A toy moulder with its own toolroom wants a ready-to-fly toy quadcopter with propeller guards. It is for beginners of 14 and over, who fly in living rooms and in gardens in calm air. They bump into walls and furniture, land hard, and have no workshop. The craft must survive ordinary bumps, keep its blades off a wall, and stand level by itself between flights.

The flyer changes the cell by hand, without tools, and charges it outside the craft. A switch must stop all rotors. Lights must show from below at dusk. The craft answers to the maker's existing 2.4 GHz transmitter. Worn or broken rotors and guards should come off with a small screwdriver.

The maker's presses inject at up to 150 MPa. Assembly is by hand, with screwdrivers and small hand presses, so parts should stay where they are put until the next one goes on.

| Target or limit | Value |
|---|---|
| Yearly volume | 100,000 |
| Mass in flight, with cell | 120 g at most |
| Height, standing | 95 mm at most |
| Plan size over the guards | 380 x 380 mm at most |
| Supply | 3.7 V nominal |
| Power in hover | 17 W |
| Hover on one charge | 0.11 h (6.6 min) |
| Blades to a flat upright wall that touches the guards, from any side | 10 mm at least |
| Sideways push on a rotor's hub that leaves no lasting bend | 25 N |
| Slope on which it stands without tipping | 15 deg |
| Radio range | 30 m |

## Design

**Lift from 17 watts**

The power limit decides the layout. At 120 g each of four rotors lifts 0.29 N. Ideal hover power is T^1.5/√(2ρA). With 65 mm propellers straight on the motors that is 1.8 W each, 7.1 W in all. If the blades reach 56% of the ideal and small brushed motors 52%, the cell must give 24 W. That breaks the limit. With twice the diameter the ideal halves to 3.5 W, and even after a gear stage at 90% the cell gives about 14 W.

A propeller that large can't sit on the motor's own spindle. It takes about 4.6 mN m in hover, and an 8.5 x 20 mm coreless motor stalls at 2.9 mN m. So each rotor gets one spur stage, 9 teeth on 56, ratio 6.22. The motor's rated 1.1 mN m becomes 1.1 x 6.22 x 0.9 = 6.2 mN m, and 31,000 rpm becomes 4,980. That is 3.2 W at the shaft, which ideally lifts 0.69 N on a 131 mm disc and about 0.5 N with real blades. Four rotors then lift about 200 g at full throttle.

The shafts stand on a 210 mm diagonal, 148.5 mm from neighbour to neighbour, so the blade circles pass 17 mm apart. Rotors on one diagonal turn alike and their neighbours the other way, which cancels the torque.

**Guarding only the outside**

A full ring round each rotor is the obvious guard. At a radius of 77 mm two neighbouring rings would overlap, since 2 x 77 is more than 148.5. At 70 mm they fit, but leave little more than 4 mm between blades and wall, and half of each ring faces the craft's own middle. I use a one-sided sickle with a rim of about 175 mm. All four are the same piece, turned by 90 degrees from arm to arm. The tightest case is a wall square to an arm: the rim stands 77.3 mm from the shaft and the blade tip 65.5 mm, which leaves 11.8 mm.

The guard is polypropylene, which bends before it cracks. It is a 0.7 mm plate with 0.8 mm ribs along its edges and windows, but its neck stays solid, because all bending from the rim passes there. Three screws hold it on the pod's flat top, and three spigots place it.

**Two shells that are also the arms**

Separate tubes for arms would need joints at both ends, and leads threaded through them. Two moulded half-shells make closed hollow arms in one operation, and the leads are simply laid in. Both are ABS, which takes paint on the outside of the upper one. The walls are 0.9 mm. I expect the lower shell to fill at about 145 MPa, close to the presses' 150, so there is no mass left to save there. That is a guess: a filling analysis must confirm it before the mould is cut, and if it comes out higher, the shell needs more gates or thicker walls.

The halves shrink unlike. Pegs at the pod tips therefore sit in slots that point along the arms, and the twelve shell screws pass 1.8 mm holes with room to spare. All twelve go in from below.

**A drive that stands by itself**

Motor and rotor shaft must keep 13 mm between them, whatever the shells do. One PA6 carrier holds the motor and both bronze bushes, so the mesh depends on one moulding. It stands on two spigots and two outriggers in the open lower shell, which leaves the assembler's hands free until the upper shell clamps it.

The 25 N push settles the shaft. It acts at the hub's top, 22 mm above the upper bush: 550 N mm on a 1.94 mm journal is 550/0.717 = 767 MPa. Plain wire would stay bent. Boron steel, headed like a screw and tempered to 36 HRC, yields near 940 MPa. The wheel is acetal and the pinion PA6. The wheel's hub carries the lift against the lower bush, with 0.4 mm of end play in all.

The propellers are polypropylene. Two flats on an acetal sleeve drive each one, and a single screw holds it down, so a change takes one screw.

**Cell, plug and leads**

At rated load the motors take 4 x 1.85 = 7.4 A, and 4 x 4.6 = 18.4 A if all stall. A 750 mAh pouch cell rated at 25 C gives 18.75 A. An XT30 pair carries 15 A steadily and 30 A in bursts.

The cell lies in the belly on a hinged door with a moulded spring latch. A polypropylene frame over it leaves 1.4 mm for swelling and has a raised hood, in which the mated plug lies loose. The flyer joins the plug outside, lays it in, puts the cell in after it and shuts the door.

The flight board is screwed to posts on that frame. The motor leads, AWG 24, run inside the arms to keyed plugs, and so do the thinner leads of the lights. Each light is a small board in a clear polycarbonate lens under the arm. The switch at the tail cuts the gate drive of the motor transistors instead of the motor current, so a 0.5 A switch will do. The antenna is a 31 mm quarter-wave wire under the crown, away from the motor leads.

Two polypropylene skids carry the craft. Four separate legs would each take a knock alone, while a skid ties two legs together with an arch, so that they share it. They lean outward, so the toes touch the floor 87 mm apart.

**Order of assembly**

The drives are built first on the bench. Skids, door, frame, lenses, light boards, switch and flight board go into the lower shell, then the drives and plugs. Each has a seat of its own, where it stays until the next one goes on. The upper shell closes it. Guards and propellers follow and can be changed without opening the shells.

**Check against the brief**

- Volume, 100,000: suits moulds for every plastic piece.
- Mass, 120 g: missed. I estimate 138 g plus 3 g of wire. Shells, frame, door and lenses make 42 g of it, guards and skids 26 g. The shell walls can't go thinner and I see no cheap way down to 120 g, so before release I ask the buyer: may it fly at 137 g, with lighter guards and skids? A no reopens the layout.
- Height, 95 mm: met, 84 mm at the hubs.
- Plan size, 380 mm: met, 342 mm square over the guards' points.
- Supply, 3.7 V: met, one cell.
- Hover power, 17 W: just missed by estimate, and to be tested. At 141 g I expect 4.7 A, or 17.4 W. Before release the guards and skids must lose 4 g between them, outside the guards' necks: 17.4 x (137/141)^1.5 = 16.7 W. Which ribs, crests and struts can give that up has still to be worked out, since it may cost some stiffness in a bump.
- Hover time, 6.6 min: to be tested. 80% of 750 mAh at 4.7 A lasts 7.7 min.
- Wall to blades, 10 mm: met at rest, 11.8 mm at the worst angle. How far the guard bends in a bump is to be tested.
- Hub push, 25 N: met in the shaft, at 767 of about 940 MPa. The sleeve sees about 33 MPa where the shaft ends inside it, and acetal yields near 65 MPa. The carrier and shells are to be tested.
- Slope, 15 degrees: met. All four toes lie at one height, so it stands level. The rear toes touch 25 mm behind the middle; with the centre of mass about 55 mm up, it tips near 24 degrees.
- Range, 30 m: to be tested.
- Cell change without tools: met, a finger frees the latch at about 7 N; how many openings it lasts is to be tested. Charging outside: the cell comes out with its XT30 plug, but a charger to fit has still to be chosen. Propellers and guards off with a screwdriver: met, the propeller first. Rotor stop by switch and lights from below: provided, to be tested. Bumps, hard landings and the link to the existing transmitter: to be tested.

The weakest point is lift. My 200 g gives a margin of 1.4 over 141 g, but a pessimistic estimate of the blades gives only about 130 g, and then the craft would not fly. Thrust must be measured on the first article before anything else. If it falls short, the blades' shape or the motors must change before release. Stall protection also rests on the board's firmware. A motor jammed at half throttle draws only about 4.6/2 = 2.3 A, which a fixed limit of 3 A would miss. So the limit falls with the throttle: the firmware must stop the motors when one draws more than 3 A times the throttle for 0.2 s, which is 1.5 A at half. The limit never falls below 0.5 A, so that the motors can start gently. The model doesn't have the lighter guards and skids yet, and it lacks the firmware with this stall limit, which has still to be written and tested with a jammed rotor.

design.py (build123d, millimetres) builds the pieces and their assembly, and ends with product, the parts list, where each made piece names the folder of its shop programs. Its other words: bodies: what moves as one, the first standing still; joins: how the copies of a body hold; joints: a tree, each at 0 in the pose drawn; after: joints that move first; holds_by: the pair that keeps a setting, or hand, or load; stops: copies that meet at the end of a range; couples: gears, screws, belts and cables; cables: drawn only; order: each copy with the way it comes from, and how far; show: about six seconds of the product at work; limbs: a latch, tab or flap that bends as part of its piece; yearly: how many are made in a year; spec: the ratings, loads, sizes and flows of such a product; drives: what moves each axis; balances: it walks, flies, swims or balances. Part 1 of 2:

FILE: design.py
"""Toy quadcopter: two moulded shells, four geared coreless drives, three-blade propellers and sickle guards."""

import functools
import math

from build123d import *


# Along an arm, u runs outward from the middle and v across it. Heights are above the floor. The nose points to -y.
HEIGHT = 84
SHAFT_U = 105
ARMS = (315, 45, 135, 225)  # front right, rear right, rear left, front left
BLADE_AT = (87, 32, 4, 94)
WALL = 0.9
DRAFT, SLIGHT = 1, 0.6
PLAY = 0.2  # between moulded pieces
LEAD_IN = 0.3
CORNER_R = 0.5  # in the corners between a shell's walls; the far side of a step takes one wall more
SHUT_OFF = 4  # the lean of edges along which a mould's halves shut on each other

# Shells
SEAM_Z, SEAM_FALL = 59.3, 4.5  # the seam lies on a cone: its height in the middle, its fall in degrees
POD_R, POD_TOP = 14.6, 62
BEAD_R, BEAD_H = 15, 1.2
LUG_U, LUG_D, LUG_H, LUG_PEG_D, LUG_PEG_H = 119.9, 3.2, 3, 1.2, 1.5
# The seam from the waist to the pod: u, v, and the heading of the section that stands there
SEAM = [(25.2, 25.2, 45), (32, 19.3, 37), (39.5, 14.3, 29), (48, 10.7, 18), (57, 8.8, 8), (66, 8.2, 2),
        (75, 8.4, 0), (84, 9.4, 0), (92, 11.7, 0), (99, 13.9, 0), (SHAFT_U, POD_R, 0)]
# The section at each of these: reach inward, rise, lean at the seam, fullness of shoulder and of crown
BACK = [(39, 19, 24, 0.41, 0.6), (35, 19.1, 23, 0.43, 0.6), (27, 18.7, 19, 0.47, 0.57), (18, 16.9, 14, 0.5, 0.5),
        (13.5, 14.6, 10, 0.52, 0.42), (11.5, 12.3, 9, 0.54, 0.4), (10.8, 10.4, 9, 0.56, 0.42), (11, 10.2, 9, 0.6, 0.5),
        (12.2, 11.3, 9, 0.66, 0.58), (13.9, 13.3, 9, 0.8, 0.75), (POD_R, 14.5, 9, 0.85, 0.8)]
KEEL = [(16, 7, 14, 0.6, 0.6), (16, 7, 16, 0.6, 0.6), (15, 7.2, 14, 0.6, 0.6), (11, 7.2, 10, 0.6, 0.6),
        (8.8, 6.8, 8, 0.6, 0.6), (8.2, 6.5, 8, 0.6, 0.6), (8.4, 6.2, 8, 0.6, 0.6), (9.4, 5.8, 8, 0.6, 0.6),
        (11.7, 5.2, 8, 0.6, 0.5), (13.9, 4.6, 8, 0.6, 0.4), (POD_R, 4.4, 8, 0.6, 0.36)]
CHEVRON_AT, CHEVRON_W, CHEVRON_DEPTH = 21, 0.6, 0.3
TURRET_U, TURRET_EDGE = 91, 0.5
TURRET = [(54, 62, 2.2, 9.7), (63, 77.6, 3.2, 7.9), (68.8, 88, 5, 6.8)]  # height, u and radius of the nose, radius round the motor
BLEND_W, BLEND_FAN, BLEND_SUNK = 3, 8, 0.08  # the hollow round the turret's nose, which fades out on its flanks
VENT_U, VENT_D, SLOT_U, SLOT_W, SLOT_V, SLOT_Z = 85.6, 3.4, 89.5, 1.5, 3.6, 62.5
BELLY_Z = 40
FLOOR_Z = BELLY_Z + WALL
TUB_W, TUB_R, TUB_DRAFT, TUB_EDGE, TUB_TOP = 60, 9, 15, 2.5, 58
TUB_INNER_EDGE = 4.3  # a thicker corner leads the melt round the battery opening
NOSE_HOLE_D, NOSE_HOLE_Z = 2, 50.5
CUP_R, CUP_LOBE_U, CUP_LOBE_R, CUP_DRAFT, CUP_EDGE, CUP_TOP = 13.5, 92, 6.3, 2, 1.5, 53
CUP_VENT_D, CUP_VENT_R = 4, 7
FOOT_D, FOOT_H, FOOT_R, FOOT_ANGLE = 1.8, 2, 11.5, 50
SPRUE_PAD_D, SPRUE_PAD = 3, (-26, 0)  # the sprue is cut off on this pad under the belly

# Screws for plastics and their bosses
SCREW_D, SCREW_L, PILOT_D, CLEAR_D, HEAD_ROOM_D = 1.4, 6, 1.1, 1.6, 3.1
# The shells shrink unlike: four pegs in slots along the arms line them up, and screws and spigots have room to spare
SHELL_CLEAR_D, SHELL_PLAY, LUG_SLOT_L = 1.8, 0.4, 1.8  # the holes are ISO 273 coarse
BOSS_D, POST_D = 3.2, 4.9
PILOT_DEPTH = 5.6
NECK_U, NECK_V, NECK_SEAT = 81.5, 4.4, 48.9
ROOT_U, ROOT_SEAT, ROOT_JOINT, SPIGOT_H = 47.5, 54.4, 55.4, 0.6

# Drive
MODULE, PINION_TEETH, GEAR_TEETH, SHIFT = 0.4, 9, 56, 0.35
PINION_THINNING, GEAR_THINNING, PINION_TOPPING = 0.04, 0.1, 0.03  # the teeth keep backlash with the centres 0.1 too close
CENTRES = MODULE * (PINION_TEETH + GEAR_TEETH) / 2
MOTOR_U = SHAFT_U - CENTRES
MOTOR_D, MOTOR_L, MOTOR_Z, SPINDLE_D = 8.5, 20, 46, 1  # coreless motor 8520
PINION_Z, PINION_W = 41.4, 3
GEAR_Z, GEAR_W, GEAR_WEB, GEAR_RIM_D, GEAR_HUB_D, GEAR_HUB_L, GEAR_HOLE_D, GEAR_HOLE_R = 41.8, 2.2, 0.8, 18.8, 4.4, 3.2, 4.5, 6
BUSH_BORE, BUSH_D, BUSH_L = 2, 5, 2
GATE_PAD_D, GATE_PAD_R = 1.6, 2.8  # the gear's sprue is cut off on this pad under the web, where nothing runs
SHAFT_D, SHAFT_L, SHAFT_HEAD_D, SHAFT_HEAD_H, SHAFT_POINT = 1.94, 31, 3.2, 0.6, 0.3
SHAFT_SEAT_D, SHAFT_SEAT_L = 2, 3  # under the gear; the journal above it is ground
SHAFT_NECK_D, SHAFT_NECK_L = 1.8, 5  # necked, so that the knurl's crests pass the bushes; the neck lies high in the sleeve, where a knock bends least
SLEEVE_GRIP = 0.02  # interference on the journal's end, which carries the sleeve's bending
GRIP, MOTOR_GRIP, PINION_GRIP = 0.08, 0.2, 0.05  # interference: on knurls and captive bushes, at the motor's ribs, under the spindle's knurl
GEAR_PLAY, SLEEVE_END_PLAY, MOTOR_END_PLAY = 0.1, 0.3, 0.3
CARRIER_Z = GEAR_Z + GEAR_HUB_L + GEAR_PLAY
DECK_Z, SOCKET_TOP, SOCKET_BORE, TUBE_D, TUBE_BORE = 50.5, 55, 8.9, 6.8, 4.2
OUTRIGGER_V, OUTRIGGER_Z, FORK_V, FORK_W, FORK_TOP = 12.8, 49.3, 12, 3.2, 50.8  # the carrier's two outriggers lie in forks on the cup's wall
SLEEVE_Z = POD_TOP + SLEEVE_END_PLAY
SLEEVE_D, SLEEVE_TOP, SLEEVE_FLATS, SLEEVE_FLAT_L, PROP_PILOT_D = 4.3, 81.2, 3.4, 5, 1.35

# Propeller: heights are from the hub's top
HUB_D, HUB_H, STEM_D, STEM_L, RECESS_D, RECESS_DEPTH = 9.2, 4.2, 6.6, 16.7, 5.6, 1.6
PROP_SCREW_D, PROP_SCREW_L = 1.7, 6
BLADE_PLAN = [(2.5, 2.5), (64.8, 5.8), (65.4, -4.4), (16.6, -14.2), (9.2, -7.6), (3, -2.6)]
BLADE_NOSE_R = 4.5
BLADE_SECTIONS = [(0, 1, (9, 0), (-6, -2.7), (-21, -10.8)), (68, 0.7, (9, -1.2), (0, -2.5), (-9, -6.8))]  # radius, thickness, three points of the back
# The aerofoil, with a rounded nose and a thin tail: share of the chord from the leading edge, share of the thickness
BLADE_FOIL = [(0, 0.4), (0.03, 0.68), (0.1, 0.92), (0.25, 1), (0.5, 0.85), (0.75, 0.65), (1, 0.45)]
BLADE_STATIONS, BLADE_TRIM = 5, 0.05  # the loft's sections, and how far they reach past the blade's outline

# Guard: x outward from the shaft, heights from the pod's top
GUARD_H, GUARD_T, GUARD_RIB = 2.7, 0.7, 0.8
GUARD_NECK, GUARD_NECK_W, GUARD_BOSS_D, GUARD_POCKET = (0, 42), 60, 5.6, (20, 14)  # what stays solid, and the pocket in its outer end
DISH_FROM, DISH_TO, DISH_RISE = 34, 115, 14.2
GUARD_BASE_R, GUARD_HOLE_D, TURRET_ROOM_R = 11, 5.8, 8.6
GUARD_SCREWS, GUARD_SEAT = [(9.3, 0), (0, 7.6), (0, -7.6)], 1.6
COLLAR_D, COLLAR_BORE, COLLAR_H, COLLAR_SLOPE = 11.2, 7.8, 0.6, 30  # the low ring round the shaft
GUARD_RIM = [(65.6, 57.3), (77.3, 0), (32.7, -104)]
GUARD_THROAT = [(29.9, -102), (37.6, -89.6), (45.3, -75), (50, -57.8), (50.2, -43.3), (47.2, -31), (40, -21.2), (27.5, -13.2), (5, -7.8)]
GUARD_SPOKE = [(5, 7.8), (25, 12), (39.5, 19), (51, 27.6), (58.7, 37.6), (62.4, 48), (63.4, 57)]
# Windows: the inner arc, then the outer one
WINDOWS = [[(21.8, -4), (22.2, 0), (21.8, 4.2), (32.8, 8.8), (34.2, 0), (32.5, -9)],
           [(37.5, -12.4), (39.2, 0), (37.8, 11.8), (48.6, 18.2), (50.5, 0), (47.2, -23)],
           [(51.8, -29.5), (55.2, -3), (52.6, 22.4), (62.2, 31.6), (68, -8), (56.5, -53)]]
# The crest on the rim: y, x of its inner foot, height
CREST = [(-96, 36.2, 0.2), (-74, 52, 2), (-50, 62.5, 3.9), (-28, 67.6, 5.6), (-6, 69.6, 7.3), (12, 68.8, 9.2), (27, 66, 11.4), (39, 61.8, 13.8)]
HEEL = (55.5, 64, 0.3)
CREST_LAND, CREST_DRAFT, CREST_LEDGE, CREST_SAG, CREST_WALL = 0.8, 2, 0.3, 0.1, 0.7

# Skid: y from its own middle
SKID_Y, SKID_X, SKID_LEAN, SKID_PEG_Y = -8, 23, 28.5, 14
SKID_TOE_D, SKID_TOE = 5.6, (19, 33)
SKID_ARCH, SKID_HUMP = (30.5, 18, 3.6), (20, 8.5, 3)  # half span, height, diameter
SKID_STRUT, SKID_KNEE = (4.2, 4), ((17.5, 24), (20, 12.4))
SKID_PEG_D, SKID_PEG_L, SKID_COLLAR_D, SKID_COLLAR_H = 3.2, 4.5, 5.6, 3.6
SKID_TAB_Y, SKID_TAB_W, SKID_TAB_T = 18.8, 4.4, 1.5

# Battery bay, door and frame
CELL = (26.4, 43.6, 9.6)  # pouch cell, over its tape and protection circuit
CELL_Y, CELL_Z = -2.4, 41.4  # the cell lies on the door
CELL_SWELL = 1.4  # a used cell is so much thicker; the roof over it and the hood over its plug leave that room
CELL_LEDGE_W, CELL_LEDGE_H = 2.4, 0.8  # keeps the cell down by its nose, where a pouch doesn't bulge
BAY_W, BAY_L, DOOR_GAP, HEEL_GAP = 38.2, 49, 0.2, 0.4
DOOR_POCKET, DOOR_RIB = (12, 10.8), 1
HINGE_X, HINGE_Z, HINGE_PEG_D, HINGE_PEG_L, KNUCKLE_L, DOOR_SWING = -16.4, 42.1, 2.2, 2.2, 3, 106
CRADLE_X = (HINGE_X - 2.4, HINGE_X + 3.4)
# The barb overlaps the shell by 0.9, and the latch lets go at about 7 N; its wings stop it after LATCH_TRAVEL, at 1% strain
LATCH_X, LATCH_W, LATCH_T, LATCH_TOP, LATCH_GAP, LATCH_BARB, LATCH_RAMP, LATCH_TAB = 13.8, 12, 1.5, 52, 1.2, 1.1, 3.5, 2
LATCH_WING, LATCH_TRAVEL, LATCH_SWING, LATCH_ROOM = 2.5, 1.4, 8, 1
# The barb dips as the hairpin closes: its underside rises toward its tip, and the door can be pressed a little past shut
BARB_RISE, BARB_LAND, DOOR_OVERTRAVEL, DOOR_STOP_GAP = 0.3, 0.4, 0.35, 0.05
BARB_Z = FLOOR_Z + BARB_RISE
LATCH_BEND = (LATCH_X + LATCH_T + LATCH_GAP / 2, LATCH_TOP - LATCH_T - LATCH_GAP / 2)
ROOF_Z, FRAME_L, FRAME_T, CELL_ROOM = CELL_Z + CELL[2] + CELL_SWELL, 51.4, 0.8, 27.4
CELL_STOP_X, CELL_STOP_W = 9, 6
SIDE_WALLS, TAIL_GAP, HOOD_VENT, HOOD_VENT_AT = ((-17, -10), (8, 15)), (-10, 15), (18, 7), (3, -10.5)
FRAME_SCREWS = [(x, y) for x in (-22, 22) for y in (-15.5, 17)]
# The mated plug and both its leads lie loose in a hood over the cell, and follow the cell out through the open door
XT30 = dict(size=(10.2, 5.2), key=1.5, pitch=5, shroud=10.8, nose=6, grip=3.5, cup_d=2.9, cup_l=2.9)  # Amass XT30U, with sleeved solder cups
HOOD_Y, HOOD_Z, NEST_PLAY = (-16, 22.5), ROOF_Z + XT30["size"][1], 0.4
HOOD_WINDOW = (-8, -6)  # the inner corner of the window through which the board's lead comes in
POWER_Y, POWER_Z = -0.6, CELL_Z + CELL[2] + XT30["size"][1] / 2  # the socket's mouth
POWER_LEAD_D, MOTOR_LEAD_D, SIGNAL_LEAD_D = 1.6, 1, 0.6  # AWG 20, 24 and 30
WIRE_BEND = 3  # diameters

# Flight board
BOARD_W, BOARD_L, BOARD_T, BOARD_R, BOARD_Z = 44, 42, 0.8, 2, 60
BOARD_POSTS = [(-19.6, 8.6), (19.6, -8.6), (19.6, 8.6), (-19.6, -8.6)]
BOARD_SCREWS, BOARD_PEGS = BOARD_POSTS[:2], BOARD_POSTS[2:]
CORNERS = [(1, -1), (1, 1), (-1, 1), (-1, -1)]
MOTOR_SOCKETS = [(16 * x, 16.4 * y, 180 * (y < 0)) for x, y in CORNERS]  # x, y, turn
SIGNAL_SOCKETS = [(7.3 * x, 17.8 * y, 180 * (y > 0)) for x, y in CORNERS]  # for the lights
SWITCH_SOCKET = (0, *SIGNAL_SOCKETS[1][1:])
LIGHT_POLES, SWITCH_POLES = 2, 3  # unlike, so that the leads can't be swapped; the switch's middle pole is empty
POWER_PADS, POWER_HOLE_D = [(-18.8, -2.3), (-18.8, 2.3)], 1.6
ANTENNA_PAD, WIRE_HOLE_D, ANTENNA_D = (0, -17), 0.6, 0.5
ANTENNA = [(0, 0, -1.5), (0, 0, 9), (0, 23, 9)]  # a quarter wave, under the crown and away from the motor leads
LOCK = dict(size=(8, 7.6, 2), pitch=2, depth=6.4)  # Molex Pico-Lock 2.0, lying on the board
PICO = dict(ends=1.5, width=3.2, height=4.2, pitch=1.25, pin=0.32, hole=0.5, tail=2.3)  # Molex PicoBlade
PLUG_PROUD = 2

# Arm lights
LENS_U, LENS_L, LENS_W, LENS_EDGE, LENS_Z, LENS_SEAT = 68, 18, 6.4, 2.6, 44.6, 50
LENS_WALL, LENS_FLANGE, LIGHT_T, LIGHT_PAD_U, LIGHT_PAD_V, LIGHT_PIN_U, LIGHT_PIN_D = 1, 0.9, 0.8, 0, 1, 6.6, 1.8
LIGHT_Z, LIGHT_BOARD = LENS_SEAT + LENS_FLANGE, (LENS_L - 2 * PLAY, LENS_W - 2 * PLAY)

# Slide switch SS12D00
SWITCH, SWITCH_AT, KNOB, KNOB_L, SWITCH_THROW = (8.6, 3.7, 3.7), (-7, 30.6, 55), 1.5, 8, 2


def tan(degrees):
    return math.tan(math.radians(degrees))


def seam_z(r):
    return SEAM_Z - r * tan(SEAM_FALL)


def pin(d, z0, z1, at=(0, 0), draft=0.0):
    """A round of diameter d at z0 that runs to z1, and grows on its way by the draft."""
    base = Plane((*at, z0), z_dir=(0, 0, z1 - z0))
    return Solid.make_cone(d / 2, d / 2 + abs(z1 - z0) * tan(draft), abs(z1 - z0), base) if draft else Solid.make_cylinder(d / 2, abs(z1 - z0), base)


def block(xs, ys, zs, draft=0.0):
    """A block whose sides are as given at the first height, and lean outward by the draft toward the second."""
    (x0, x1), (y0, y1), grow = sorted(xs), sorted(ys), abs(zs[1] - zs[0]) * tan(draft)
    if not draft:
        return Solid.make_box(x1 - x0, y1 - y0, abs(zs[1] - zs[0]), Plane((x0, y0, min(zs))))
    rings = [Wire.make_polygon([(x0 - g, y0 - g, z), (x1 + g, y0 - g, z), (x1 + g, y1 + g, z), (x0 - g, y1 + g, z)]) for z, g in zip(zs, (0, grow))]
    return Solid.make_loft(rings, ruled=True)


def about(middle, width):
    return middle - width / 2, middle + width / 2


def egg(z, u0, r0, u1, r1):
    """The outline round a small circle at u0 and a larger one at u1."""
    sin = (r1 - r0) / (u1 - u0)
    cos = math.sqrt(1 - sin * sin)
    a, b, c, d = ((u - r * sin, side * r * cos, z) for u, r, side in ((u0, r0, 1), (u0, r0, -1), (u1, r1, -1), (u1, r1, 1)))
    return Wire([Edge.make_three_point_arc(a, (u0 - r0, 0, z), b), Edge.make_line(b, c), Edge.make_three_point_arc(c, (u1 + r1, 0, z), d), Edge.make_line(d, a)])


def from_middle(edge):
    return math.hypot((edge @ 0.5).X, (edge @ 0.5).Y)


def level(edge, z):
    return all(abs((edge @ t).Z - z) < 0.01 for t in (0, 0.5, 1))


def on_arms(*shapes):
    return [shape.rotate(Axis.Z, arm) for arm in ARMS for shape in shapes]


@functools.cache
def under_seam(lift=0.0):
    with BuildPart() as part:
        with BuildSketch(Plane.XZ):
            Polygon((0, 10), (200, 10), (200, seam_z(200) + lift), (20, seam_z(20) + lift), (0, seam_z(20) + lift), align=None)
        revolve()
    return part.part


@functools.cache
def over_seam(lift=0.0):
    with BuildPart() as part:
        add(pin(380, 20, 100))
        add(under_seam(lift), mode=Mode.SUBTRACT)
    return part.part


def eased(rows, before, after):
    """The rows, with one more on a smooth curve between each two."""
    rows = [before, *rows, after]
    halves = [tuple((9 * (b + c) - a - d) / 16 for a, b, c, d in zip(*rows[k:k + 4])) for k in range(len(rows) - 3)]
    return [row for pair in zip(rows[1:], halves) for row in pair] + [rows[-2]]


def bezier(poles, t):
    while len(poles) > 1:
        poles = [a + (b - a) * t for a, b in zip(poles, poles[1:])]
    return poles[0]


def flank(place, shape, wall, side):
    """Points on one section of a shell, from a little past the seam to the arm's ridge."""
    (u, v, heading), (reach, rise, lean, shoulder, crown) = place, shape
    sin, cos = math.sin(math.radians(heading)), math.cos(math.radians(heading))
    span, inset, rise = v / cos, wall / math.cos(math.radians(lean)), rise - wall
    poles = [Vector(inset, 0), Vector(inset + shoulder * rise * tan(lean), shoulder * rise), Vector(reach - crown * (reach - inset), rise), Vector(max(reach, span), rise)]
    start, short, ridge = -0.8 / (shoulder * rise), 0, 1
    for _ in range(45):
        t = (short + ridge) / 2
        short, ridge = (t, ridge) if bezier(poles, t).X < span else (short, t)
    points = [bezier(poles, start + (ridge - start) * k / 10) for k in range(11)]
    return [Vector(u - p.X * sin, v - p.X * cos, seam_z(math.hypot(u, v)) + side * p.Y) for p in points]


def cross(shapes, wall, side):
    """The X of a shell as a solid, above (side 1) or below (-1) the seam and a wall's thickness inside its skin."""
    (u1, v1, h1), (u2, v2, h2) = SEAM[1], SEAM[-2]
    rows = zip(eased(SEAM, (v1, u1, 90 - h1), (2 * SHAFT_U - u2, v2, h2)), eased(shapes, shapes[1], shapes[-2]))
    skin = Face.make_surface_from_array_of_points([flank(place, shape, wall, side) for place, shape in rows], tol=0.03, min_deg=3, max_deg=3)
    hem, base = skin.edges().sort_by(lambda edge: side * (edge @ 0.5).Z)[0], 54 - side * (10 + wall)
    skirt = Face.make_surface_from_curves(hem, Edge.make_spline([Vector((hem @ (k / 16)).X, (hem @ (k / 16)).Y, base) for k in range(17)]))
    pod = [Face.revolve(face.edges().sort_by(Axis.X)[-1], -90, Axis((SHAFT_U, 0, 0), (0, 0, 1))) for face in (skin, skirt)]
    faces = on_arms(*(half for face in (skin, skirt, *pod) for half in (face, face.mirror(Plane.XZ))))
    rim = [edge for edge in Shell(faces).edges() if abs((edge @ 0.5).Z - base) < 1e-3]
    return Solid(Shell([*faces, Face(Wire(rim))]))


def turret(wall):
    """The hump over a motor, with a nose that runs down to the arm's ridge and a bevel round its top."""
    *lower, (top, nose_u, nose_r, main_r) = TURRET
    rings = [egg(z, u + 0.9 * wall, r - wall, TURRET_U, main - wall) for z, u, r, main in lower]
    rings += [egg(top - drop - 0.8 * wall, nose_u, nose_r - inset - 0.9 * wall, TURRET_U, main_r - inset - 0.9 * wall) for drop, inset in ((TURRET_EDGE, 0), (0.2 * wall, TURRET_EDGE))]
    return Solid.make_loft(rings[:-1]).fuse(Solid.make_loft(rings[-2:], ruled=True))


@functools.cache
def upper_body(wall=0.0):
    with BuildPart() as part:
        add(cross(BACK, wall, 1))
        add(on_arms(pin(2 * CUP_R, POD_TOP - wall, HEIGHT, (SHAFT_U, 0))), mode=Mode.SUBTRACT)
        add(on_arms(turret(wall)))
        fillet(part.edges(Select.NEW).filter_by(lambda edge: level(edge, POD_TOP - wall)), CORNER_R + wall)  # the turrets' feet on the pods
        if wall == WALL:  # round the pods' ceilings
            fillet([edge for edge in part.edges() if level(edge, POD_TOP - wall) and not edge.is_interior], CORNER_R)
    return part.part


def turret_blend():
    """A fairing lofted along the turret's foot, from flank to flank; each section is a curve from the arm's skin to the turret's."""
    body = upper_body().solid().rotate(Axis.Z, -ARMS[1])
    foot = Wire(body.edges().filter_by(lambda edge: Vector((edge @ 0.5).X - NECK_U, (edge @ 0.5).Y).length < 8 and SEAM_Z - 1 < (edge @ 0.5).Z < POD_TOP + 1))
    sections = []
    for along in (k / 14 for k in range(-14, 15)):
        corner = foot @ ((1 + along) / 2)
        out = Vector(corner.X - NECK_U - BLEND_FAN * abs(along), corner.Y).normalized()
        ring = Edge.make_circle(BLEND_W * (1 - 0.7 * along ** 2), Plane(corner, x_dir=out, z_dir=out.cross(Vector(0, 0, 1))))
        a, b = sorted((Vector(v) for v in ring.intersect(body.shell())), key=lambda point: point.Z)
        inward = (corner - (a + b) / 2).normalized()
        a, b, c = a + inward * BLEND_SUNK, b + inward * BLEND_SUNK, corner + inward * WALL / 2
        sections.append(Wire([Edge.make_bezier(a, corner, b), Edge.make_line(b, c), Edge.make_line(c, a)]))
    return Solid.make_loft(sections)


def tub(wall):
    with BuildPart() as part:
        with BuildSketch(Plane.XY.offset(BELLY_Z + wall)):
            inset = wall * tan(45 - TUB_DRAFT / 2)
            RectangleRounded(TUB_W - 2 * inset, TUB_W - 2 * inset, TUB_R - inset)
        extrude(amount=TUB_TOP - BELLY_Z, taper=-TUB_DRAFT)
        fillet(part.faces().sort_by(Axis.Z)[0].edges(), TUB_INNER_EDGE if wall == WALL else TUB_EDGE - wall)
    return part.part


def cup(wall):
    with BuildPart() as part:
        extrude(Face(egg(BELLY_Z + wall, CUP_LOBE_U, CUP_LOBE_R - wall, SHAFT_U, CUP_R - wall)), CUP_TOP - BELLY_Z, dir=(0, 0, 1), taper=-CUP_DRAFT)
        fillet(part.faces().sort_by(Axis.Z)[0].edges(), CUP_EDGE - wall)
    return part.part


@functools.cache
def lower_body(wall=0.0):
    with BuildPart() as part:
        add(cross(KEEL, wall, -1))
        add([tub(wall), *on_arms(cup(wall))])
        fillet(part.edges(Select.NEW).filter_by(lambda edge: (edge @ 0.5).Z < seam_z(from_middle(edge))), CORNER_R + wall)
    return part.part


def lug(side):
    """The small boss at the tip of a pod, where a peg lines the shells up."""
    z = seam_z(LUG_U)
    return pin(LUG_D, z + side * LUG_H, z - side * 2 * LUG_PEG_H, (LUG_U, 0), 2 * DRAFT)


def lug_slot(grow=0.0):
    with BuildPart() as part:
        with BuildSketch(Plane.XY.offset(seam_z(LUG_U) - 1)):
            with Locations((LUG_U, 0)):
                SlotOverall(LUG_SLOT_L + 2 * grow, LUG_PEG_D + PLAY + 2 * grow)
        extrude(amount=1 + LUG_PEG_H + 0.3 + grow)
    return part.part


NECK_SCREWS = [(NECK_U, NECK_V), (NECK_U, -NECK_V)]
POD_SCREWS = [(SHAFT_U + x, y) for x, y in GUARD_SCREWS]
SKID_PEGS = [(x * SKID_X, SKID_Y + y * SKID_PEG_Y) for x in (1, -1) for y in (-1, 1)]
SKID_SCREWS = [(x * SKID_X, SKID_Y + y * SKID_TAB_Y) for x in (1, -1) for y in (-1, 1)]


def turret_vents():
    return [pin(VENT_D, TURRET[-1][0] - 3, HEIGHT, (VENT_U, 0), DRAFT),
            *(block(about(SLOT_U, SLOT_W), (side * SLOT_V, side * 9.5), (SLOT_Z, TURRET[-1][0] + 1), DRAFT) for side in (1, -1))]


def pointed(d, z0, z1, at=(0, 0), point=LEAD_IN):
    """A peg from z0 to z1, chamfered at z1."""
    shoulder = z1 - math.copysign(point, z1 - z0)
    return pin(d, z0, shoulder, at).fuse(pin(d, shoulder, z1, at, -45))


def funnelled(d, z0, z1, at=(0, 0), mouth=LEAD_IN):
    """A hole from z0 to z1, with a lead-in at z0."""
    way = math.copysign(1, z1 - z0)
    return pin(d, z0, z1, at).fuse(pin(d + 2 * mouth + 0.2, z0 - 0.1 * way, z0 + (mouth + 0.1) * way, at, -45))


@functools.cache
def make_upper_shell():
    ceiling, guard_tip = TURRET[-1][0] + 5, POD_TOP + GUARD_SEAT - SCREW_L - 0.2
    with BuildPart() as bead:
        add(pin(2 * BEAD_R + 0.5, seam_z(SHAFT_U) - 3, seam_z(SHAFT_U) + 4, (SHAFT_U, 0), -5 * DRAFT))
        add(under_seam(BEAD_H), mode=Mode.INTERSECT)
    with BuildPart() as chevrons:
        for side in (1, -1):
            add(block(about(side * CHEVRON_AT, CHEVRON_W), (CHEVRON_AT - CHEVRON_W / 2, 45), (50, HEIGHT)))
            add(block((side * CHEVRON_AT, side * 45), about(CHEVRON_AT, CHEVRON_W), (50, HEIGHT)))
        mirror(about=Plane.XZ)
        add(Pos(Z=-CHEVRON_DEPTH) * cross(BACK, 0, 1), mode=Mode.SUBTRACT)
    with BuildPart() as room:
        add(upper_body(WALL))
        add(under_seam())
        # screw bosses, and the pins that hold the motors, the lights and the switch down
        add(on_arms(*(pin(BOSS_D, DECK_Z + WALL, ceiling, at, SLIGHT) for at in NECK_SCREWS),
                    pin(BOSS_D, ROOT_JOINT, ceiling, (ROOT_U, 0), SLIGHT),
                    *(pin(BOSS_D, guard_tip, ceiling, at, SLIGHT) for at in POD_SCREWS),
                    block((POD_SCREWS[0][0], SHAFT_U + POD_R), about(0, WALL), (guard_tip + 0.4, POD_TOP), SLIGHT),
                    pin(1.4, MOTOR_Z + MOTOR_L + MOTOR_END_PLAY, ceiling, (MOTOR_U + 3.2, 0), SLIGHT),
                    *(pin(LIGHT_PIN_D, LIGHT_Z + LIGHT_T + PLAY, ceiling, (LENS_U + side * LIGHT_PIN_U, 0), SLIGHT) for side in (1, -1))), mode=Mode.SUBTRACT)
        add(block(about(SWITCH_AT[0], 5), about(SWITCH_AT[1], WALL), (SWITCH_AT[2] + SWITCH[2] / 2, ceiling), SLIGHT), mode=Mode.SUBTRACT)
    with BuildPart() as part:
        add(upper_body())
        add(on_arms(bead.part, lug(1), turret_blend()))
        add(on_arms(*(pointed(BOSS_D, POD_TOP - WALL / 2, POD_TOP + SPIGOT_H, at) for at in POD_SCREWS)))  # spigots that place the guard on the pod's flat top
        add(chevrons.part, mode=Mode.SUBTRACT)
        add(room.part, mode=Mode.SUBTRACT)
        add(on_arms(*turret_vents(), funnelled(TUBE_D, POD_TOP - WALL, POD_TOP + 1, (SHAFT_U, 0), 0.4)), mode=Mode.SUBTRACT)
        add(on_arms(*(pin(PILOT_D, DECK_Z, NECK_SEAT + SCREW_L + 0.6, at) for at in NECK_SCREWS),
                    pin(PILOT_D, ROOT_SEAT, ROOT_JOINT + PILOT_DEPTH, (ROOT_U, 0)),
                    *(pin(PILOT_D, POD_TOP + 1, POD_TOP - PILOT_DEPTH, at) for at in POD_SCREWS), lug_slot()), mode=Mode.SUBTRACT)
    return part.part


def oval(grow, z0, z1, u=0.0):
    """An upright prism on the lens's outline, wider all round by grow."""
    with BuildPart() as part:
        with BuildSketch(Plane.XY.offset(z0)):
            with Locations((u, 0)):
                SlotOverall(LENS_L + 2 * grow, LENS_W + 2 * grow)
        extrude(amount=z1 - z0)
    return part.part


def counterbores(grow=0.0):
    """What opens downward in the lower shell: the wells of the screw heads, and the skids' sockets and pilots."""
    wells = on_arms(*(pin(HEAD_ROOM_D + 2 * grow, seat + grow, BELLY_Z + 4, at, SLIGHT) for at, seat in [*((at, NECK_SEAT) for at in NECK_SCREWS), ((ROOT_U, 0), ROOT_SEAT)]))
    sockets = [pin(SKID_PEG_D + PLAY + 2 * grow, BELLY_Z + SKID_PEG_L + PLAY + grow, BELLY_Z - 1, at, SLIGHT) for at in SKID_PEGS]
    return wells + sockets + [pin(PILOT_D + 2 * grow, BELLY_Z + SCREW_L - SKID_TAB_T + 0.6 + grow, BELLY_Z - 1, at) for at in SKID_SCREWS]


def nose_hole():
    return Solid.make_cylinder(NOSE_HOLE_D / 2, 60, Plane((0, -TUB_W / 2 - 1.2, NOSE_HOLE_Z), z_dir=(0, -1, 0)))


@functools.cache
def make_lower_shell():
    (sx, sy, sz), (sw, sl, sh) = SWITCH_AT, SWITCH
    with BuildPart() as pocket:  # holds the switch
        add(block(about(sx, sw + PLAY + 2 * WALL), (sy - (sl + PLAY) / 2 - WALL, 40), (sz + 1, BELLY_Z), SLIGHT))
        add(block(about(sx, sw + PLAY), about(sy, sl + PLAY), (sz - sh / 2, HEIGHT)), mode=Mode.SUBTRACT)
        add(block(about(sx, sw - 1.8), (0, sy + sl / 2 - 0.1), (BELLY_Z - 1, HEIGHT), SLIGHT), mode=Mode.SUBTRACT)
        add(tub(WALL / 2), mode=Mode.INTERSECT)
    with BuildPart() as forks:  # carry the drive's outer end
        add(block(about(SHAFT_U, FORK_W), (FORK_V, POD_R), (FORK_TOP, BELLY_Z), SLIGHT))
        add([block(about(SHAFT_U, WALL + PLAY), (0, OUTRIGGER_V + PLAY / 2), (OUTRIGGER_Z, FORK_TOP), SLIGHT),
             block(about(SHAFT_U, WALL), (0, OUTRIGGER_V), (FORK_TOP - LEAD_IN - PLAY / 2, FORK_TOP + 1), 45)], mode=Mode.SUBTRACT)
        mirror(about=Plane.XZ)
    with BuildPart() as room:
        add(lower_body(WALL))
        add(over_seam())
        # posts for the shell screws, seats for the lenses, pegs at the tips, posts for the frame, sockets for the skids
        add(on_arms(*(pin(POST_D, DECK_Z, BELLY_Z, at, SLIGHT) for at in NECK_SCREWS),
                    pin(POST_D, ROOT_JOINT + SPIGOT_H, BELLY_Z, (ROOT_U, 0), SLIGHT),
                    oval(LENS_WALL + 0.05, BELLY_Z, LENS_SEAT, LENS_U),
                    pointed(LUG_PEG_D, seam_z(LUG_U) - 0.5, seam_z(LUG_U) + LUG_PEG_H, (LUG_U, 0))), mode=Mode.SUBTRACT)
        add(on_arms(*forks.part.solids()), mode=Mode.SUBTRACT)
        add([*(pin(BOSS_D, ROOF_Z, BELLY_Z, at, SLIGHT) for at in FRAME_SCREWS), pocket.part], mode=Mode.SUBTRACT)
        top = BELLY_Z + SKID_PEG_L + PLAY + WALL
        for (x, y), screw in zip(SKID_PEGS, SKID_SCREWS):  # ribs take a landing into the tub's wall
            add([pin(SKID_PEG_D + PLAY + 2 * WALL, top, BELLY_Z, (x, y), SLIGHT), pin(BOSS_D, top + 0.4, BELLY_Z, screw, SLIGHT),
                 block((x, 1.5 * x), about(y, WALL), (top, BELLY_Z), SLIGHT), block(about(x, WALL), (y, screw[1]), (top, BELLY_Z), SLIGHT)], mode=Mode.SUBTRACT)
        # cradles for the door's pegs
        cheeks = [(x, HINGE_X + side * (HINGE_PEG_D + PLAY) / 2) for x, side in zip(CRADLE_X, (-1, 1))]
        add([block(xs, (end * BAY_L / 2, end * (BAY_L / 2 + HINGE_PEG_L)), (BELLY_Z, HINGE_Z + 1)) for xs in cheeks for end in (1, -1)], mode=Mode.SUBTRACT)
    with BuildPart() as part:
        add(lower_body())
        feet = [(SHAFT_U + FOOT_R * math.cos(math.radians(FOOT_ANGLE)), side * FOOT_R * math.sin(math.radians(FOOT_ANGLE))) for side in (1, -1)]
        add(on_arms(lug(-1), *(pin(FOOT_D, BELLY_Z - FOOT_H, BELLY_Z + WALL / 2, at, 7 * DRAFT) for at in feet)))
        add(pin(SPRUE_PAD_D, BELLY_Z - FOOT_H, BELLY_Z + WALL / 2, SPRUE_PAD, 7 * DRAFT))
        add(room.part, mode=Mode.SUBTRACT)
        # the battery opening, the lens windows and the vents under the gears
        vents = [(SHAFT_U + CUP_VENT_R * math.cos(k * math.pi / 3), CUP_VENT_R * math.sin(k * math.pi / 3)) for k in range(6)]
        add([block((DOOR_GAP - BAY_W / 2 - HEEL_GAP, BAY_W / 2), about(0, BAY_L), (BELLY_Z - 1, FLOOR_Z + 1)),
             *on_arms(oval(0.1, BELLY_Z, LENS_SEAT + 1, LENS_U), *(pin(CUP_VENT_D, BELLY_Z - 1, FLOOR_Z + 1, at) for at in [*vents, (SHAFT_U, 0), (MOTOR_U, 0)]))], mode=Mode.SUBTRACT)
        add(counterbores(), mode=Mode.SUBTRACT)
        add([*on_arms(*(pin(SHELL_CLEAR_D, NECK_SEAT - 1, ROOT_JOINT + 1, at) for at in [*NECK_SCREWS, (ROOT_U, 0)])),
             *(pin(PILOT_D, ROOF_Z + 1, ROOF_Z - PILOT_DEPTH - 0.1, at) for at in FRAME_SCREWS)], mode=Mode.SUBTRACT)
        add(on_arms(*(pin(BOSS_D + PLAY, DECK_Z - SPIGOT_H, DECK_Z + 0.1, at) for at in NECK_SCREWS)), mode=Mode.SUBTRACT)  # seats for the carriers' spigots
        add([*on_arms(pin(BOSS_D + SHELL_PLAY, ROOT_JOINT, ROOT_JOINT + 2, (ROOT_U, 0))), nose_hole(),
             block(about(sx, KNOB + SWITCH_THROW + 4 * PLAY), (sy, 42), (sz - KNOB / 2 - 0.3, sz + 5))], mode=Mode.SUBTRACT)
    return part.part


def dish_z(r):
    """How far the guard's dish has risen at that distance from the shaft."""
    radius = ((DISH_TO - DISH_FROM) ** 2 + DISH_RISE ** 2) / (2 * DISH_RISE)
    return radius - math.sqrt(radius ** 2 - max(r - DISH_FROM, 0) ** 2)


@functools.cache
def under_dish(z):
    """All that lies under the dish whose flat middle is at z."""
    with BuildPart() as part:
        with BuildSketch(Plane.XZ):
            with BuildLine():
                Polyline((170, z + dish_z(170)), (170, -30), (0, -30), (0, z), (DISH_FROM, z))
                ThreePointArc(*((r, z + dish_z(r)) for r in (DISH_FROM, DISH_TO, 170)))
            make_face()
        revolve()
    return part.part.rotate(Axis.Z, 180)


def beside(curve, inset, start, end):
    """Points along a curve, less a length at each end, moved to its right by the inset."""
    places = [(start + (curve.length - start - end) * k / 12) / curve.length for k in range(13)]
    return [curve @ t + (curve % t).cross(Vector(0, 0, 1)) * inset for t in places]


@functools.cache
def guard_plan(inset=0.0):
    rim = beside(Edge.make_three_point_arc(*GUARD_RIM), inset, 6 * inset, 1.5 * inset)
    throat = beside(Edge.make_spline([Vector(p) for p in GUARD_THROAT]), inset, 1.5 * inset, 0)
    spoke = beside(Edge.make_spline([Vector(p) for p in GUARD_SPOKE]), inset, 0, 6 * inset)
    with BuildSketch() as plan:
        with BuildLine():
            ThreePointArc(rim[0], rim[6], rim[-1])
            Line(rim[-1], throat[0])
            Spline(*throat)
            Line(throat[-1], spoke[0])
            Spline(*spoke)
            Line(spoke[-1], rim[0])
        make_face()
        Circle(GUARD_BASE_R - inset)
        with Locations((TURRET_U - SHAFT_U, 0)):
            Circle(TURRET_ROOM_R + inset, mode=Mode.SUBTRACT)
        fillet([v for v in plan.vertices() if v.X < -3], 1.5 - inset)
    return plan.sketch


def crest_corners(y, foot, height):
    """Across the crest at y: the inner foot, both edges of the narrow land on top, and the outer foot at the rim."""
    rim, sunk = Edge.make_three_point_arc(*GUARD_RIM), 0.3
    outer = rim.arc_center.X + math.sqrt((rim.radius - CREST_LEDGE) ** 2 - (y - rim.arc_center.Y) ** 2)
    top = outer - (height + sunk) * tan(CREST_DRAFT)
    return [Vector(x, y, GUARD_H + dish_z(math.hypot(x, y)) + z) for x, z in ((foot, -sunk), (top - CREST_LAND, height), (top, height), (outer, -sunk))]


def crest_section(corners, wall):
    """A hollow slope, the land and the outer wall; with a wall, the room inside them."""
    a, b, c, d = corners
    slope = Edge.make_three_point_arc(a, (a + b) / 2 - (b - a).cross(Vector(0, 1, 0)) * CREST_SAG, b)
    inside = [slope @ (k / 200) - (slope % (k / 200)).cross(Vector(0, 1, 0)) * wall for k in range(201)]
    inside = [p for p in inside if p.X < c.X - wall - CREST_LAND + 1e-6]
    a, middle, b = inside[0], inside[len(inside) // 2], inside[-1]
    c, d = Vector(c.X - wall, c.Y, c.Z if not wall else b.Z), d - Vector(wall, 0, 1.3 * wall)
    return Wire([Edge.make_three_point_arc(a, middle, b), Edge.make_line(b, c), Edge.make_line(c, d), Edge.make_line(d, a)])


def crest(wall):
    rows, heel = [crest_corners(*row) for row in CREST], crest_corners(*HEEL)
    if wall:
        rows, heel = rows[2:], [p + (q - p) * 0.6 for p, q in zip(rows[-1], heel)]
    sections = [crest_section(row, wall) for row in rows]
    return Solid.make_loft(sections).fuse(Solid.make_loft([sections[-1], crest_section(heel, wall)], ruled=True))


def guard_hollow(rib, plate, wall):
    """The underside of the guard, cored out between the ribs at its edges."""
    with BuildPart() as part:
        with Locations((0, 0, -5)):
            add(Solid.extrude(guard_plan(rib).face(), (0, 0, 40)))
        add(under_dish(GUARD_H - plate), mode=Mode.INTERSECT)
        add(crest(wall))
    return part.part


def guard_windows():
    with BuildSketch() as windows:
        for window in WINDOWS:
            with BuildLine():
                ThreePointArc(*window[:3])
                Line(*window[2:4])
                ThreePointArc(*window[3:])
                if window is WINDOWS[-1]:
                    RadiusArc(window[-1], window[0], -60)
                else:
                    Line(window[-1], window[0])
            make_face()
        fillet(windows.vertices(), 1)
    return windows.sketch


def guard_recesses(grow=0.0):
    return [pin(HEAD_ROOM_D + 2 * grow, GUARD_SEAT - grow, GUARD_H + 1, at) for at in GUARD_SCREWS]


@functools.cache
def make_guard():
    with BuildPart() as room:
        add(guard_hollow(GUARD_RIB, GUARD_T, CREST_WALL))
        with BuildSketch():  # a solid neck that forks into the spokes, ribs round the windows, and bosses and a rib in the base
            with Locations((sum(GUARD_NECK) / 2, 0)):
                Rectangle(GUARD_NECK[1] - GUARD_NECK[0], GUARD_NECK_W)
            with Locations((GUARD_NECK[1], 0)):
                Rectangle(*GUARD_POCKET, mode=Mode.SUBTRACT)
            offset(guard_windows(), GUARD_RIB, mode=Mode.ADD)
            Circle(GUARD_HOLE_D / 2 + GUARD_RIB)
            with Locations(*GUARD_SCREWS):
                Circle(GUARD_BOSS_D / 2)
            Rectangle(2 * GUARD_BASE_R, 3 * GUARD_RIB)
        extrude(amount=30, both=True, mode=Mode.SUBTRACT)
        add(under_dish(0))
    with BuildPart() as part:
        with Locations((0, 0, -4)):
            add(Solid.extrude(guard_plan().face(), (0, 0, 40)))
        add(under_dish(GUARD_H), mode=Mode.INTERSECT)
        add([crest(0), pin(COLLAR_D, GUARD_H, GUARD_H + COLLAR_H, draft=-COLLAR_SLOPE)])
        add([room.part, pin(COLLAR_BORE, GUARD_H, GUARD_H + 1, draft=COLLAR_SLOPE)], mode=Mode.SUBTRACT)
        with BuildSketch():
            add(guard_windows())
            Circle(GUARD_HOLE_D / 2)
            with Locations(*GUARD_SCREWS):
                Circle(CLEAR_D / 2)
        extrude(amount=30, both=True, mode=Mode.SUBTRACT)
        add(guard_recesses(), mode=Mode.SUBTRACT)
        add([pin(BOSS_D + PLAY, -1, SPIGOT_H, at) for at in GUARD_SCREWS], mode=Mode.SUBTRACT)  # for the pod's spigots
    return part.part


def blade_layer(upper, lower, deep=0.0):
    """The cambered sheet that a blade lies in, between two depths given in thicknesses."""
    sections = []
    for x, thick, *points in BLADE_SECTIONS:
        top, bottom = ([Vector(x, y, z - depth) for y, z in points] for depth in (upper * thick, lower * thick + deep))
        sections.append(Wire([Edge.make_three_point_arc(*top), Edge.make_line(top[2], bottom[2]), Edge.make_three_point_arc(*bottom[::-1]), Edge.make_line(bottom[0], top[0])]))
    return Solid.make_loft(sections, ruled=True)


def blade_foil(share):
    """The aerofoil in the middle of the cambered sheet, at that share of the way from the first section to the last."""
    (x0, thick0, *back0), (x1, thick1, *back1) = BLADE_SECTIONS
    root, nose, tip, corner = (Vector(p) for p in BLADE_PLAN[:4])
    x, thick = x0 + (x1 - x0) * share, thick0 + (thick1 - thick0) * share
    camber = Edge.make_three_point_arc(*(bezier([Vector(x0, *a), Vector(x1, *b)], share) - Vector(0, 0, thick / 2) for a, b in zip(back0, back1)))
    front, rear = (a.Y + (b.Y - a.Y) * (x - a.X) / (b.X - a.X) + trim for a, b, trim in ((root, nose, BLADE_TRIM), (corner, tip, -BLADE_TRIM)))
    top, bottom = [], []
    for along, depth in BLADE_FOIL:
        y = front + (rear - front) * along
        z = camber.arc_center.Z + math.sqrt(camber.radius ** 2 - (y - camber.arc_center.Y) ** 2)
        top.append(Vector(x, y, z + depth * thick / 2))
        bottom.append(Vector(x, y, z - depth * thick / 2))
    return Wire([Edge.make_spline(top), Edge.make_line(top[-1], bottom[-1]), Edge.make_spline(bottom[::-1]), Edge.make_line(bottom[0], top[0])])


@functools.cache
def blade_plan():
    root, nose, tip, corner, waist, heel = BLADE_PLAN
    with BuildSketch() as plan:
        with BuildLine():
            Polyline(heel, root, nose, tip, corner)
            ThreePointArc(corner, waist, heel)
        make_face()
        fillet(plan.vertices().sort_by(Axis.Y)[-1], BLADE_NOSE_R)
    return plan.sketch


@functools.cache
def make_propeller_ccw():
    sleeve_top = SLEEVE_TOP - HEIGHT
    with BuildPart() as blade:
        extrude(blade_plan(), 15, both=True)
        add(Solid.make_loft([blade_foil(k / (BLADE_STATIONS - 1)) for k in range(BLADE_STATIONS)]), mode=Mode.INTERSECT)
    with BuildPart() as bore:  # its flats carry the torque, so that the thread-forming screw takes only the lift
        add(pin(SLEEVE_D + PLAY, sleeve_top, -STEM_L - 1, draft=SLIGHT))
        add([block((-5, 5), (side * (SLEEVE_FLATS + PLAY) / 2, side * 5), (sleeve_top - SLEEVE_FLAT_L + 0.3, sleeve_top), SLIGHT) for side in (1, -1)], mode=Mode.SUBTRACT)
    with BuildPart() as part:
        with BuildSketch(Plane.XZ) as hub:
            Polygon((0, 0), (0, -STEM_L), (STEM_D / 2, -STEM_L), (STEM_D / 2 + (STEM_L - HUB_H) * tan(SLIGHT), -HUB_H - 1), (HUB_D / 2, -HUB_H), (HUB_D / 2, 0), align=None)
            fillet(hub.vertices().group_by(Axis.X)[-1].sort_by(Axis.Y)[-1], 0.3)
        revolve()
        with PolarLocations(0, 3):
            add(blade.part)
        add([bore.part, pin(RECESS_D, -RECESS_DEPTH, 1, draft=5 * DRAFT), pin(PROP_SCREW_D + 0.2, 0, -HUB_H)], mode=Mode.SUBTRACT)
        add(pin(SLEEVE_D + 1, -STEM_L, -STEM_L + 0.4, draft=-45), mode=Mode.SUBTRACT)
    return part.part


def make_propeller_cw():
    with BuildPart() as part:
        add(make_propeller_ccw())
        mirror(about=Plane.XZ, mode=Mode.REPLACE)
    return part.part


def skid_x(z):
    """The middle of the skid's leaning frame at that height."""
    return SKID_X + (BELLY_Z - SKID_COLLAR_H / 2 - z) * tan(SKID_LEAN)


def make_skid():
    toe_z, top = SKID_TOE_D / 2, BELLY_Z - SKID_COLLAR_H / 2
    with BuildPart() as upright:
        bars = [(((-half, toe_z), (0, height), (half, toe_z)), d, d) for half, height, d in (SKID_ARCH, SKID_HUMP)]
        bars += [([(side * y, z) for y, z in ((SKID_PEG_Y, top), *SKID_KNEE)], *SKID_STRUT) for side in (1, -1)]
        for points, thick, wide in bars:
            path = Edge.make_three_point_arc(*((0, y, z) for y, z in points))
            with BuildSketch(Plane(path @ 0, x_dir=(1, 0, 0), z_dir=path % 0)):
                Ellipse(thick / 2, wide / 2)
            sweep(path=path)
        with BuildSketch(Plane.XY.offset(toe_z)):
            with Locations((0, sum(SKID_TOE) / 2), (0, -sum(SKID_TOE) / 2)):
                SlotCenterToCenter(SKID_TOE[1] - SKID_TOE[0], SKID_TOE_D, rotation=90)
            split(bisect_by=Plane.YZ)
        revolve(axis=Axis((0, 0, toe_z), (0, 1, 0)))
    lean = Matrix([[1, 0, -tan(SKID_LEAN), skid_x(0)], [0, 1, 0, 0], [0, 0, 1, 0], [0, 0, 0, 1]])
    with BuildPart() as part:
        add(upright.part.transform_geometry(lean))
        for side in (1, -1):  # a peg, and a tab that is screwed on from below
            peg, screw = (SKID_X, side * SKID_PEG_Y), (SKID_X, side * SKID_TAB_Y)
            add([pin(SKID_COLLAR_D, BELLY_Z - SKID_COLLAR_H, BELLY_Z, peg), pin(SKID_PEG_D, BELLY_Z, BELLY_Z + SKID_PEG_L - 0.3, peg),
                 pin(SKID_PEG_D, BELLY_Z + SKID_PEG_L - 0.3, BELLY_Z + SKID_PEG_L, peg, -45)])
            with BuildSketch(Plane.XY.offset(BELLY_Z)):
                SlotCenterPoint((SKID_X, side * (SKID_PEG_Y + SKID_TAB_Y) / 2), screw, SKID_TAB_W)
                with Locations(screw):
                    Circle(CLEAR_D / 2, mode=Mode.SUBTRACT)
            extrude(amount=-SKID_TAB_T)
    return part.part

def teeth(count, shift, thinning, topping=0.0):
    """The outline of an involute gear with a tooth on +x, pressure angle 20."""
    pitch, alpha = MODULE * count / 2, math.radians(20)
    base, tip, root = pitch * math.cos(alpha), pitch + MODULE * (1 + shift) - topping, pitch - MODULE * (1.25 - shift)
    involute = lambda a: math.tan(a) - a
    half = lambda r: (MODULE * (math.pi / 2 + 2 * shift * math.tan(alpha)) - thinning) / (2 * pitch) + involute(alpha) - involute(math.acos(min(base / r, 1)))
    polar = lambda r, a: (r * math.cos(a), r * math.sin(a))
    radii = [root + (tip - root) * k / 5 for k in range(6)]
    edges = []
    for k in range(count):
        a, step = 2 * math.pi * k / count, 2 * math.pi / count
        up, down = [polar(r, a - half(r)) for r in radii], [polar(r, a + half(r)) for r in radii[::-1]]
        edges += [Edge.make_spline([Vector(p) for p in up]), Edge.make_line(up[-1], down[0]), Edge.make_spline([Vector(p) for p in down]), Edge.make_line(down[-1], polar(root, a + step - half(root)))]
    return Face(Wire(edges))


def make_main_gear():
    with BuildPart() as part:
        extrude(teeth(GEAR_TEETH, -SHIFT, GEAR_THINNING), GEAR_W)
        add([pin(GEAR_RIM_D, z0, z1) for z0, z1 in ((0, (GEAR_W - GEAR_WEB) / 2), (GEAR_W, (GEAR_W + GEAR_WEB) / 2))], mode=Mode.SUBTRACT)
        add([pin(GEAR_HUB_D, 0, GEAR_HUB_L), pin(GATE_PAD_D, 0, GEAR_W / 2, (0, GATE_PAD_R))])
        with PolarLocations(GEAR_HOLE_R, 6):
            Hole(GEAR_HOLE_D / 2)
        Hole((SHAFT_SEAT_D - GRIP) / 2)
        add(pin(SHAFT_SEAT_D + 0.5, 0, 0.35, draft=-45), mode=Mode.SUBTRACT)
    return part.part


def make_pinion():
    with BuildPart() as part:
        extrude(teeth(PINION_TEETH, SHIFT, PINION_THINNING, PINION_TOPPING), PINION_W)
        Hole((SPINDLE_D - PINION_GRIP) / 2)
        add(pin(SPINDLE_D + 0.5, PINION_W, PINION_W - 0.3, draft=-45), mode=Mode.SUBTRACT)
    return part.part


SHAFT_PROFILE = [(0, -SHAFT_HEAD_H), (SHAFT_HEAD_D / 2, -SHAFT_HEAD_H), (SHAFT_HEAD_D / 2, 0), (SHAFT_SEAT_D / 2, 0),
                 (SHAFT_SEAT_D / 2, SHAFT_SEAT_L), (SHAFT_D / 2, SHAFT_SEAT_L), (SHAFT_D / 2, SHAFT_L - SHAFT_NECK_L - 0.2), (SHAFT_NECK_D / 2, SHAFT_L - SHAFT_NECK_L),
                 (SHAFT_NECK_D / 2, SHAFT_L - SHAFT_POINT), (SHAFT_NECK_D / 2 - SHAFT_POINT, SHAFT_L), (0, SHAFT_L)]


def make_rotor_shaft():  # its two knurls, under the gear and the sleeve, are rolled on and drawn smooth
    with BuildPart() as part:
        with BuildSketch(Plane.XZ):
            Polygon(*SHAFT_PROFILE, align=None)
        revolve()
    return part.part


def make_bush():
    with BuildPart() as part:
        Cylinder(BUSH_D / 2, BUSH_L, align=(Align.CENTER, Align.CENTER, Align.MIN))
        Hole(BUSH_BORE / 2)
    return part.part


def make_sleeve():
    length, socket = SLEEVE_TOP - SLEEVE_Z, GEAR_Z + SHAFT_L - SLEEVE_Z
    with BuildPart() as part:
        add(pin(SLEEVE_D, length, 0, draft=SLIGHT))
        chamfer(part.edges().sort_by(Axis.Z)[-1], 0.3)
        # flats that drive the propeller, the shaft's seat and the screw's pilot
        add([block((-5, 5), (side * SLEEVE_FLATS / 2, side * 5), (length - SLEEVE_FLAT_L, length), SLIGHT) for side in (1, -1)], mode=Mode.SUBTRACT)
        add([funnelled(SHAFT_D - SLEEVE_GRIP, 0, socket - SHAFT_NECK_L), pin(SHAFT_NECK_D - GRIP, 0, socket), pin(PROP_PILOT_D - 0.2, socket, length, draft=SLIGHT)], mode=Mode.SUBTRACT)
    return part.part


def make_carrier():
    """Holds the motor and the two bushes at the gears' distance, and stands by itself in the open shell on two spigots and two outriggers. z = 0 is the underside of its deck."""
    low, high, socket_d, motor = CARRIER_Z - DECK_Z, POD_TOP - DECK_Z, SOCKET_BORE + 1.6, (-CENTRES, 0)
    ears = [(u - SHAFT_U, v) for u, v in NECK_SCREWS]
    with BuildPart() as part:
        with BuildSketch():
            Polygon((0, TUBE_D / 2 - 0.3), (-CENTRES, socket_d / 2 - 0.3), (-CENTRES, 0.3 - socket_d / 2), (0, 0.3 - TUBE_D / 2), align=None)
            for x, y in ears:
                SlotCenterPoint(((x - CENTRES) / 2, y * 0.75), (x, y), BOSS_D + 0.4)
        extrude(amount=WALL)
        for z in (low, high):
            add(pin(TUBE_D, 0, z, draft=-SLIGHT))
        chamfer(part.edges().sort_by(Axis.Z)[-1], 0.25)
        add([pointed(BOSS_D, 0, -SPIGOT_H, at) for at in ears])
        add([block(about(0, WALL), about(0, 2 * OUTRIGGER_V), (z, 0), SLIGHT) for z in (OUTRIGGER_Z - DECK_Z, WALL)])
        for z in (low, SOCKET_TOP - DECK_Z):
            add(pin(socket_d, 0, z, motor, -SLIGHT))
        # a web between tube and socket, and two ribs that bear under the pod's top
        add([block((-CENTRES, 0), about(0, WALL), (z, 0), SLIGHT) for z in (low + 0.5, SOCKET_TOP - DECK_Z - 0.5)])
        add(block(about(0, WALL), about(0, TUBE_D + 3), (high - WALL, 0), SLIGHT))
        add([pin(SOCKET_BORE, MOTOR_Z - DECK_Z, high, motor, SLIGHT), pin(5.6, low, 0, motor)], mode=Mode.SUBTRACT)
        with Locations(motor):  # three ribs grip the motor, and bend the socket's wall
            with PolarLocations((MOTOR_D - MOTOR_GRIP) / 2, 3, 60):
                add(block((-0.1, 0.6), about(0, 0.6), (SOCKET_TOP - DECK_Z, MOTOR_Z - DECK_Z), DRAFT))
            add(pin(MOTOR_D - MOTOR_GRIP, MOTOR_Z - DECK_Z, high), mode=Mode.SUBTRACT)
        add(pin(SOCKET_BORE + 0.4, SOCKET_TOP - DECK_Z, SOCKET_TOP - DECK_Z - 0.6, motor, -45), mode=Mode.SUBTRACT)
        add([pin(BUSH_D - GRIP, low, low + BUSH_L), pin(BUSH_D - GRIP, high, high - BUSH_L), pin(TUBE_BORE - 0.2, high - BUSH_L, low + BUSH_L, draft=SLIGHT),
             pin(BUSH_D + 0.4, low, low + 0.3, draft=-45), pin(BUSH_D + 0.4, high, high - 0.3, draft=-45)], mode=Mode.SUBTRACT)
        with Locations(*ears):
            Hole(SHELL_CLEAR_D / 2)
    return part.part


def make_motor():
    with BuildPart() as part:
        Cylinder(MOTOR_D / 2, MOTOR_L, align=(Align.CENTER, Align.CENTER, Align.MIN))
        chamfer(part.edges().filter_by(GeomType.CIRCLE), 0.3)
        add(pin(2.6, 0, -0.6))
        add(pin(SPINDLE_D + 0.04, -0.6, MOTOR_L - 3), mode=Mode.SUBTRACT)
    return part.part


def make_spindle():  # its knurl under the pinion is drawn smooth
    with BuildPart() as part:
        add(pin(SPINDLE_D, PINION_Z - MOTOR_Z, MOTOR_L - 3.1))
    return part.part


def beside_latch():
    """The two wedges by which the latch narrows toward its top."""
    top = LATCH_TOP + 1
    with BuildPart() as part:
        with BuildSketch(Plane.YZ.offset(LATCH_X - 1)):
            Polygon((LATCH_W / 2, CELL_Z), (LATCH_W / 2, top), (LATCH_W / 2 - (top - CELL_Z) * tan(SHUT_OFF), top), align=None)
            mirror(about=Plane.YZ)
        extrude(amount=BAY_W / 2)
    return part.part


def make_door():
    half_w, half_l, knuckle = BAY_W / 2 - DOOR_GAP, BAY_L / 2 - DOOR_GAP, HINGE_Z - BELLY_Z
    hinge = Plane((HINGE_X, 0, HINGE_Z), z_dir=(0, 1, 0))
    catch = FLOOR_Z  # the barb rests on the shell's floor
    with BuildPart() as part:
        with BuildSketch(hinge):
            Circle(knuckle)
        extrude(amount=half_l, both=True)
        add(block((HINGE_X, HINGE_X + knuckle), (-half_l, half_l), (BELLY_Z, HINGE_Z)))
        with BuildSketch(hinge):
            Circle(HINGE_PEG_D / 2)
        extrude(amount=half_l + HINGE_PEG_L, both=True)
        add(block((-BAY_W, 0), about(0, 2 * (half_l - KNUCKLE_L)), (CELL_Z, HEIGHT)), mode=Mode.SUBTRACT)
        add(block((HINGE_X, half_w), (-half_l, half_l), (BELLY_Z, CELL_Z)))
        with BuildSketch(*(Plane.XZ.offset(y) for y in (-half_l, half_l - KNUCKLE_L))):  # a gusset behind each knuckle
            Polygon((HINGE_X, CELL_Z), (-CELL[0] / 2, CELL_Z), (HINGE_X + 0.6 * knuckle, HINGE_Z + 0.7 * knuckle), align=None)
        extrude(amount=KNUCKLE_L)
        with BuildSketch(Plane.XY.offset(CELL_Z)):  # ribbed inside
            with GridLocations(*(size + DOOR_RIB for size in DOOR_POCKET), 2, 4):
                RectangleRounded(*DOOR_POCKET, 1)
        extrude(amount=FLOOR_Z - CELL_Z, mode=Mode.SUBTRACT)
        # the latch: a hairpin spring with a barb, a tab for a finger, and two wings that stop against the door
        add([block((x, BAY_W), about(0, width + 2 * LATCH_ROOM), (BELLY_Z - 1, CELL_Z))
             for x, width in ((LATCH_X + LATCH_T - 0.15, LATCH_W), (half_w - LATCH_T - LATCH_TRAVEL, LATCH_W + 2 * LATCH_WING))], mode=Mode.SUBTRACT)
        with BuildSketch(Plane.XZ):
            x, bend = LATCH_BEND
            outer = x + LATCH_GAP / 2 + LATCH_T
            ramp = half_w + (outer - half_w) * LATCH_RAMP / (bend - catch)
            with BuildLine():
                Polyline((outer, bend), (ramp, catch + LATCH_RAMP), (half_w + LATCH_BARB, BARB_Z + BARB_LAND), (half_w + LATCH_BARB, BARB_Z), (half_w, catch),
                         (half_w, BELLY_Z - LATCH_TAB), (half_w - LATCH_T, BELLY_Z - LATCH_TAB), (half_w - LATCH_T, catch), (x + LATCH_GAP / 2, bend))
                ThreePointArc((x + LATCH_GAP / 2, bend), (x, bend + LATCH_GAP / 2), (x - LATCH_GAP / 2, bend))
                Polyline((x - LATCH_GAP / 2, bend), (LATCH_X + LATCH_T - 0.15, CELL_Z), (LATCH_X - 0.15, CELL_Z), (LATCH_X, bend))
                ThreePointArc((LATCH_X, bend), (x, LATCH_TOP), (outer, bend))
            make_face()
        extrude(amount=LATCH_W / 2, both=True)
        add(beside_latch(), mode=Mode.SUBTRACT)
        add(block((half_w - LATCH_T, half_w), about(0, LATCH_W + 2 * LATCH_WING), (BELLY_Z - LATCH_TAB, catch)))
    return part.part
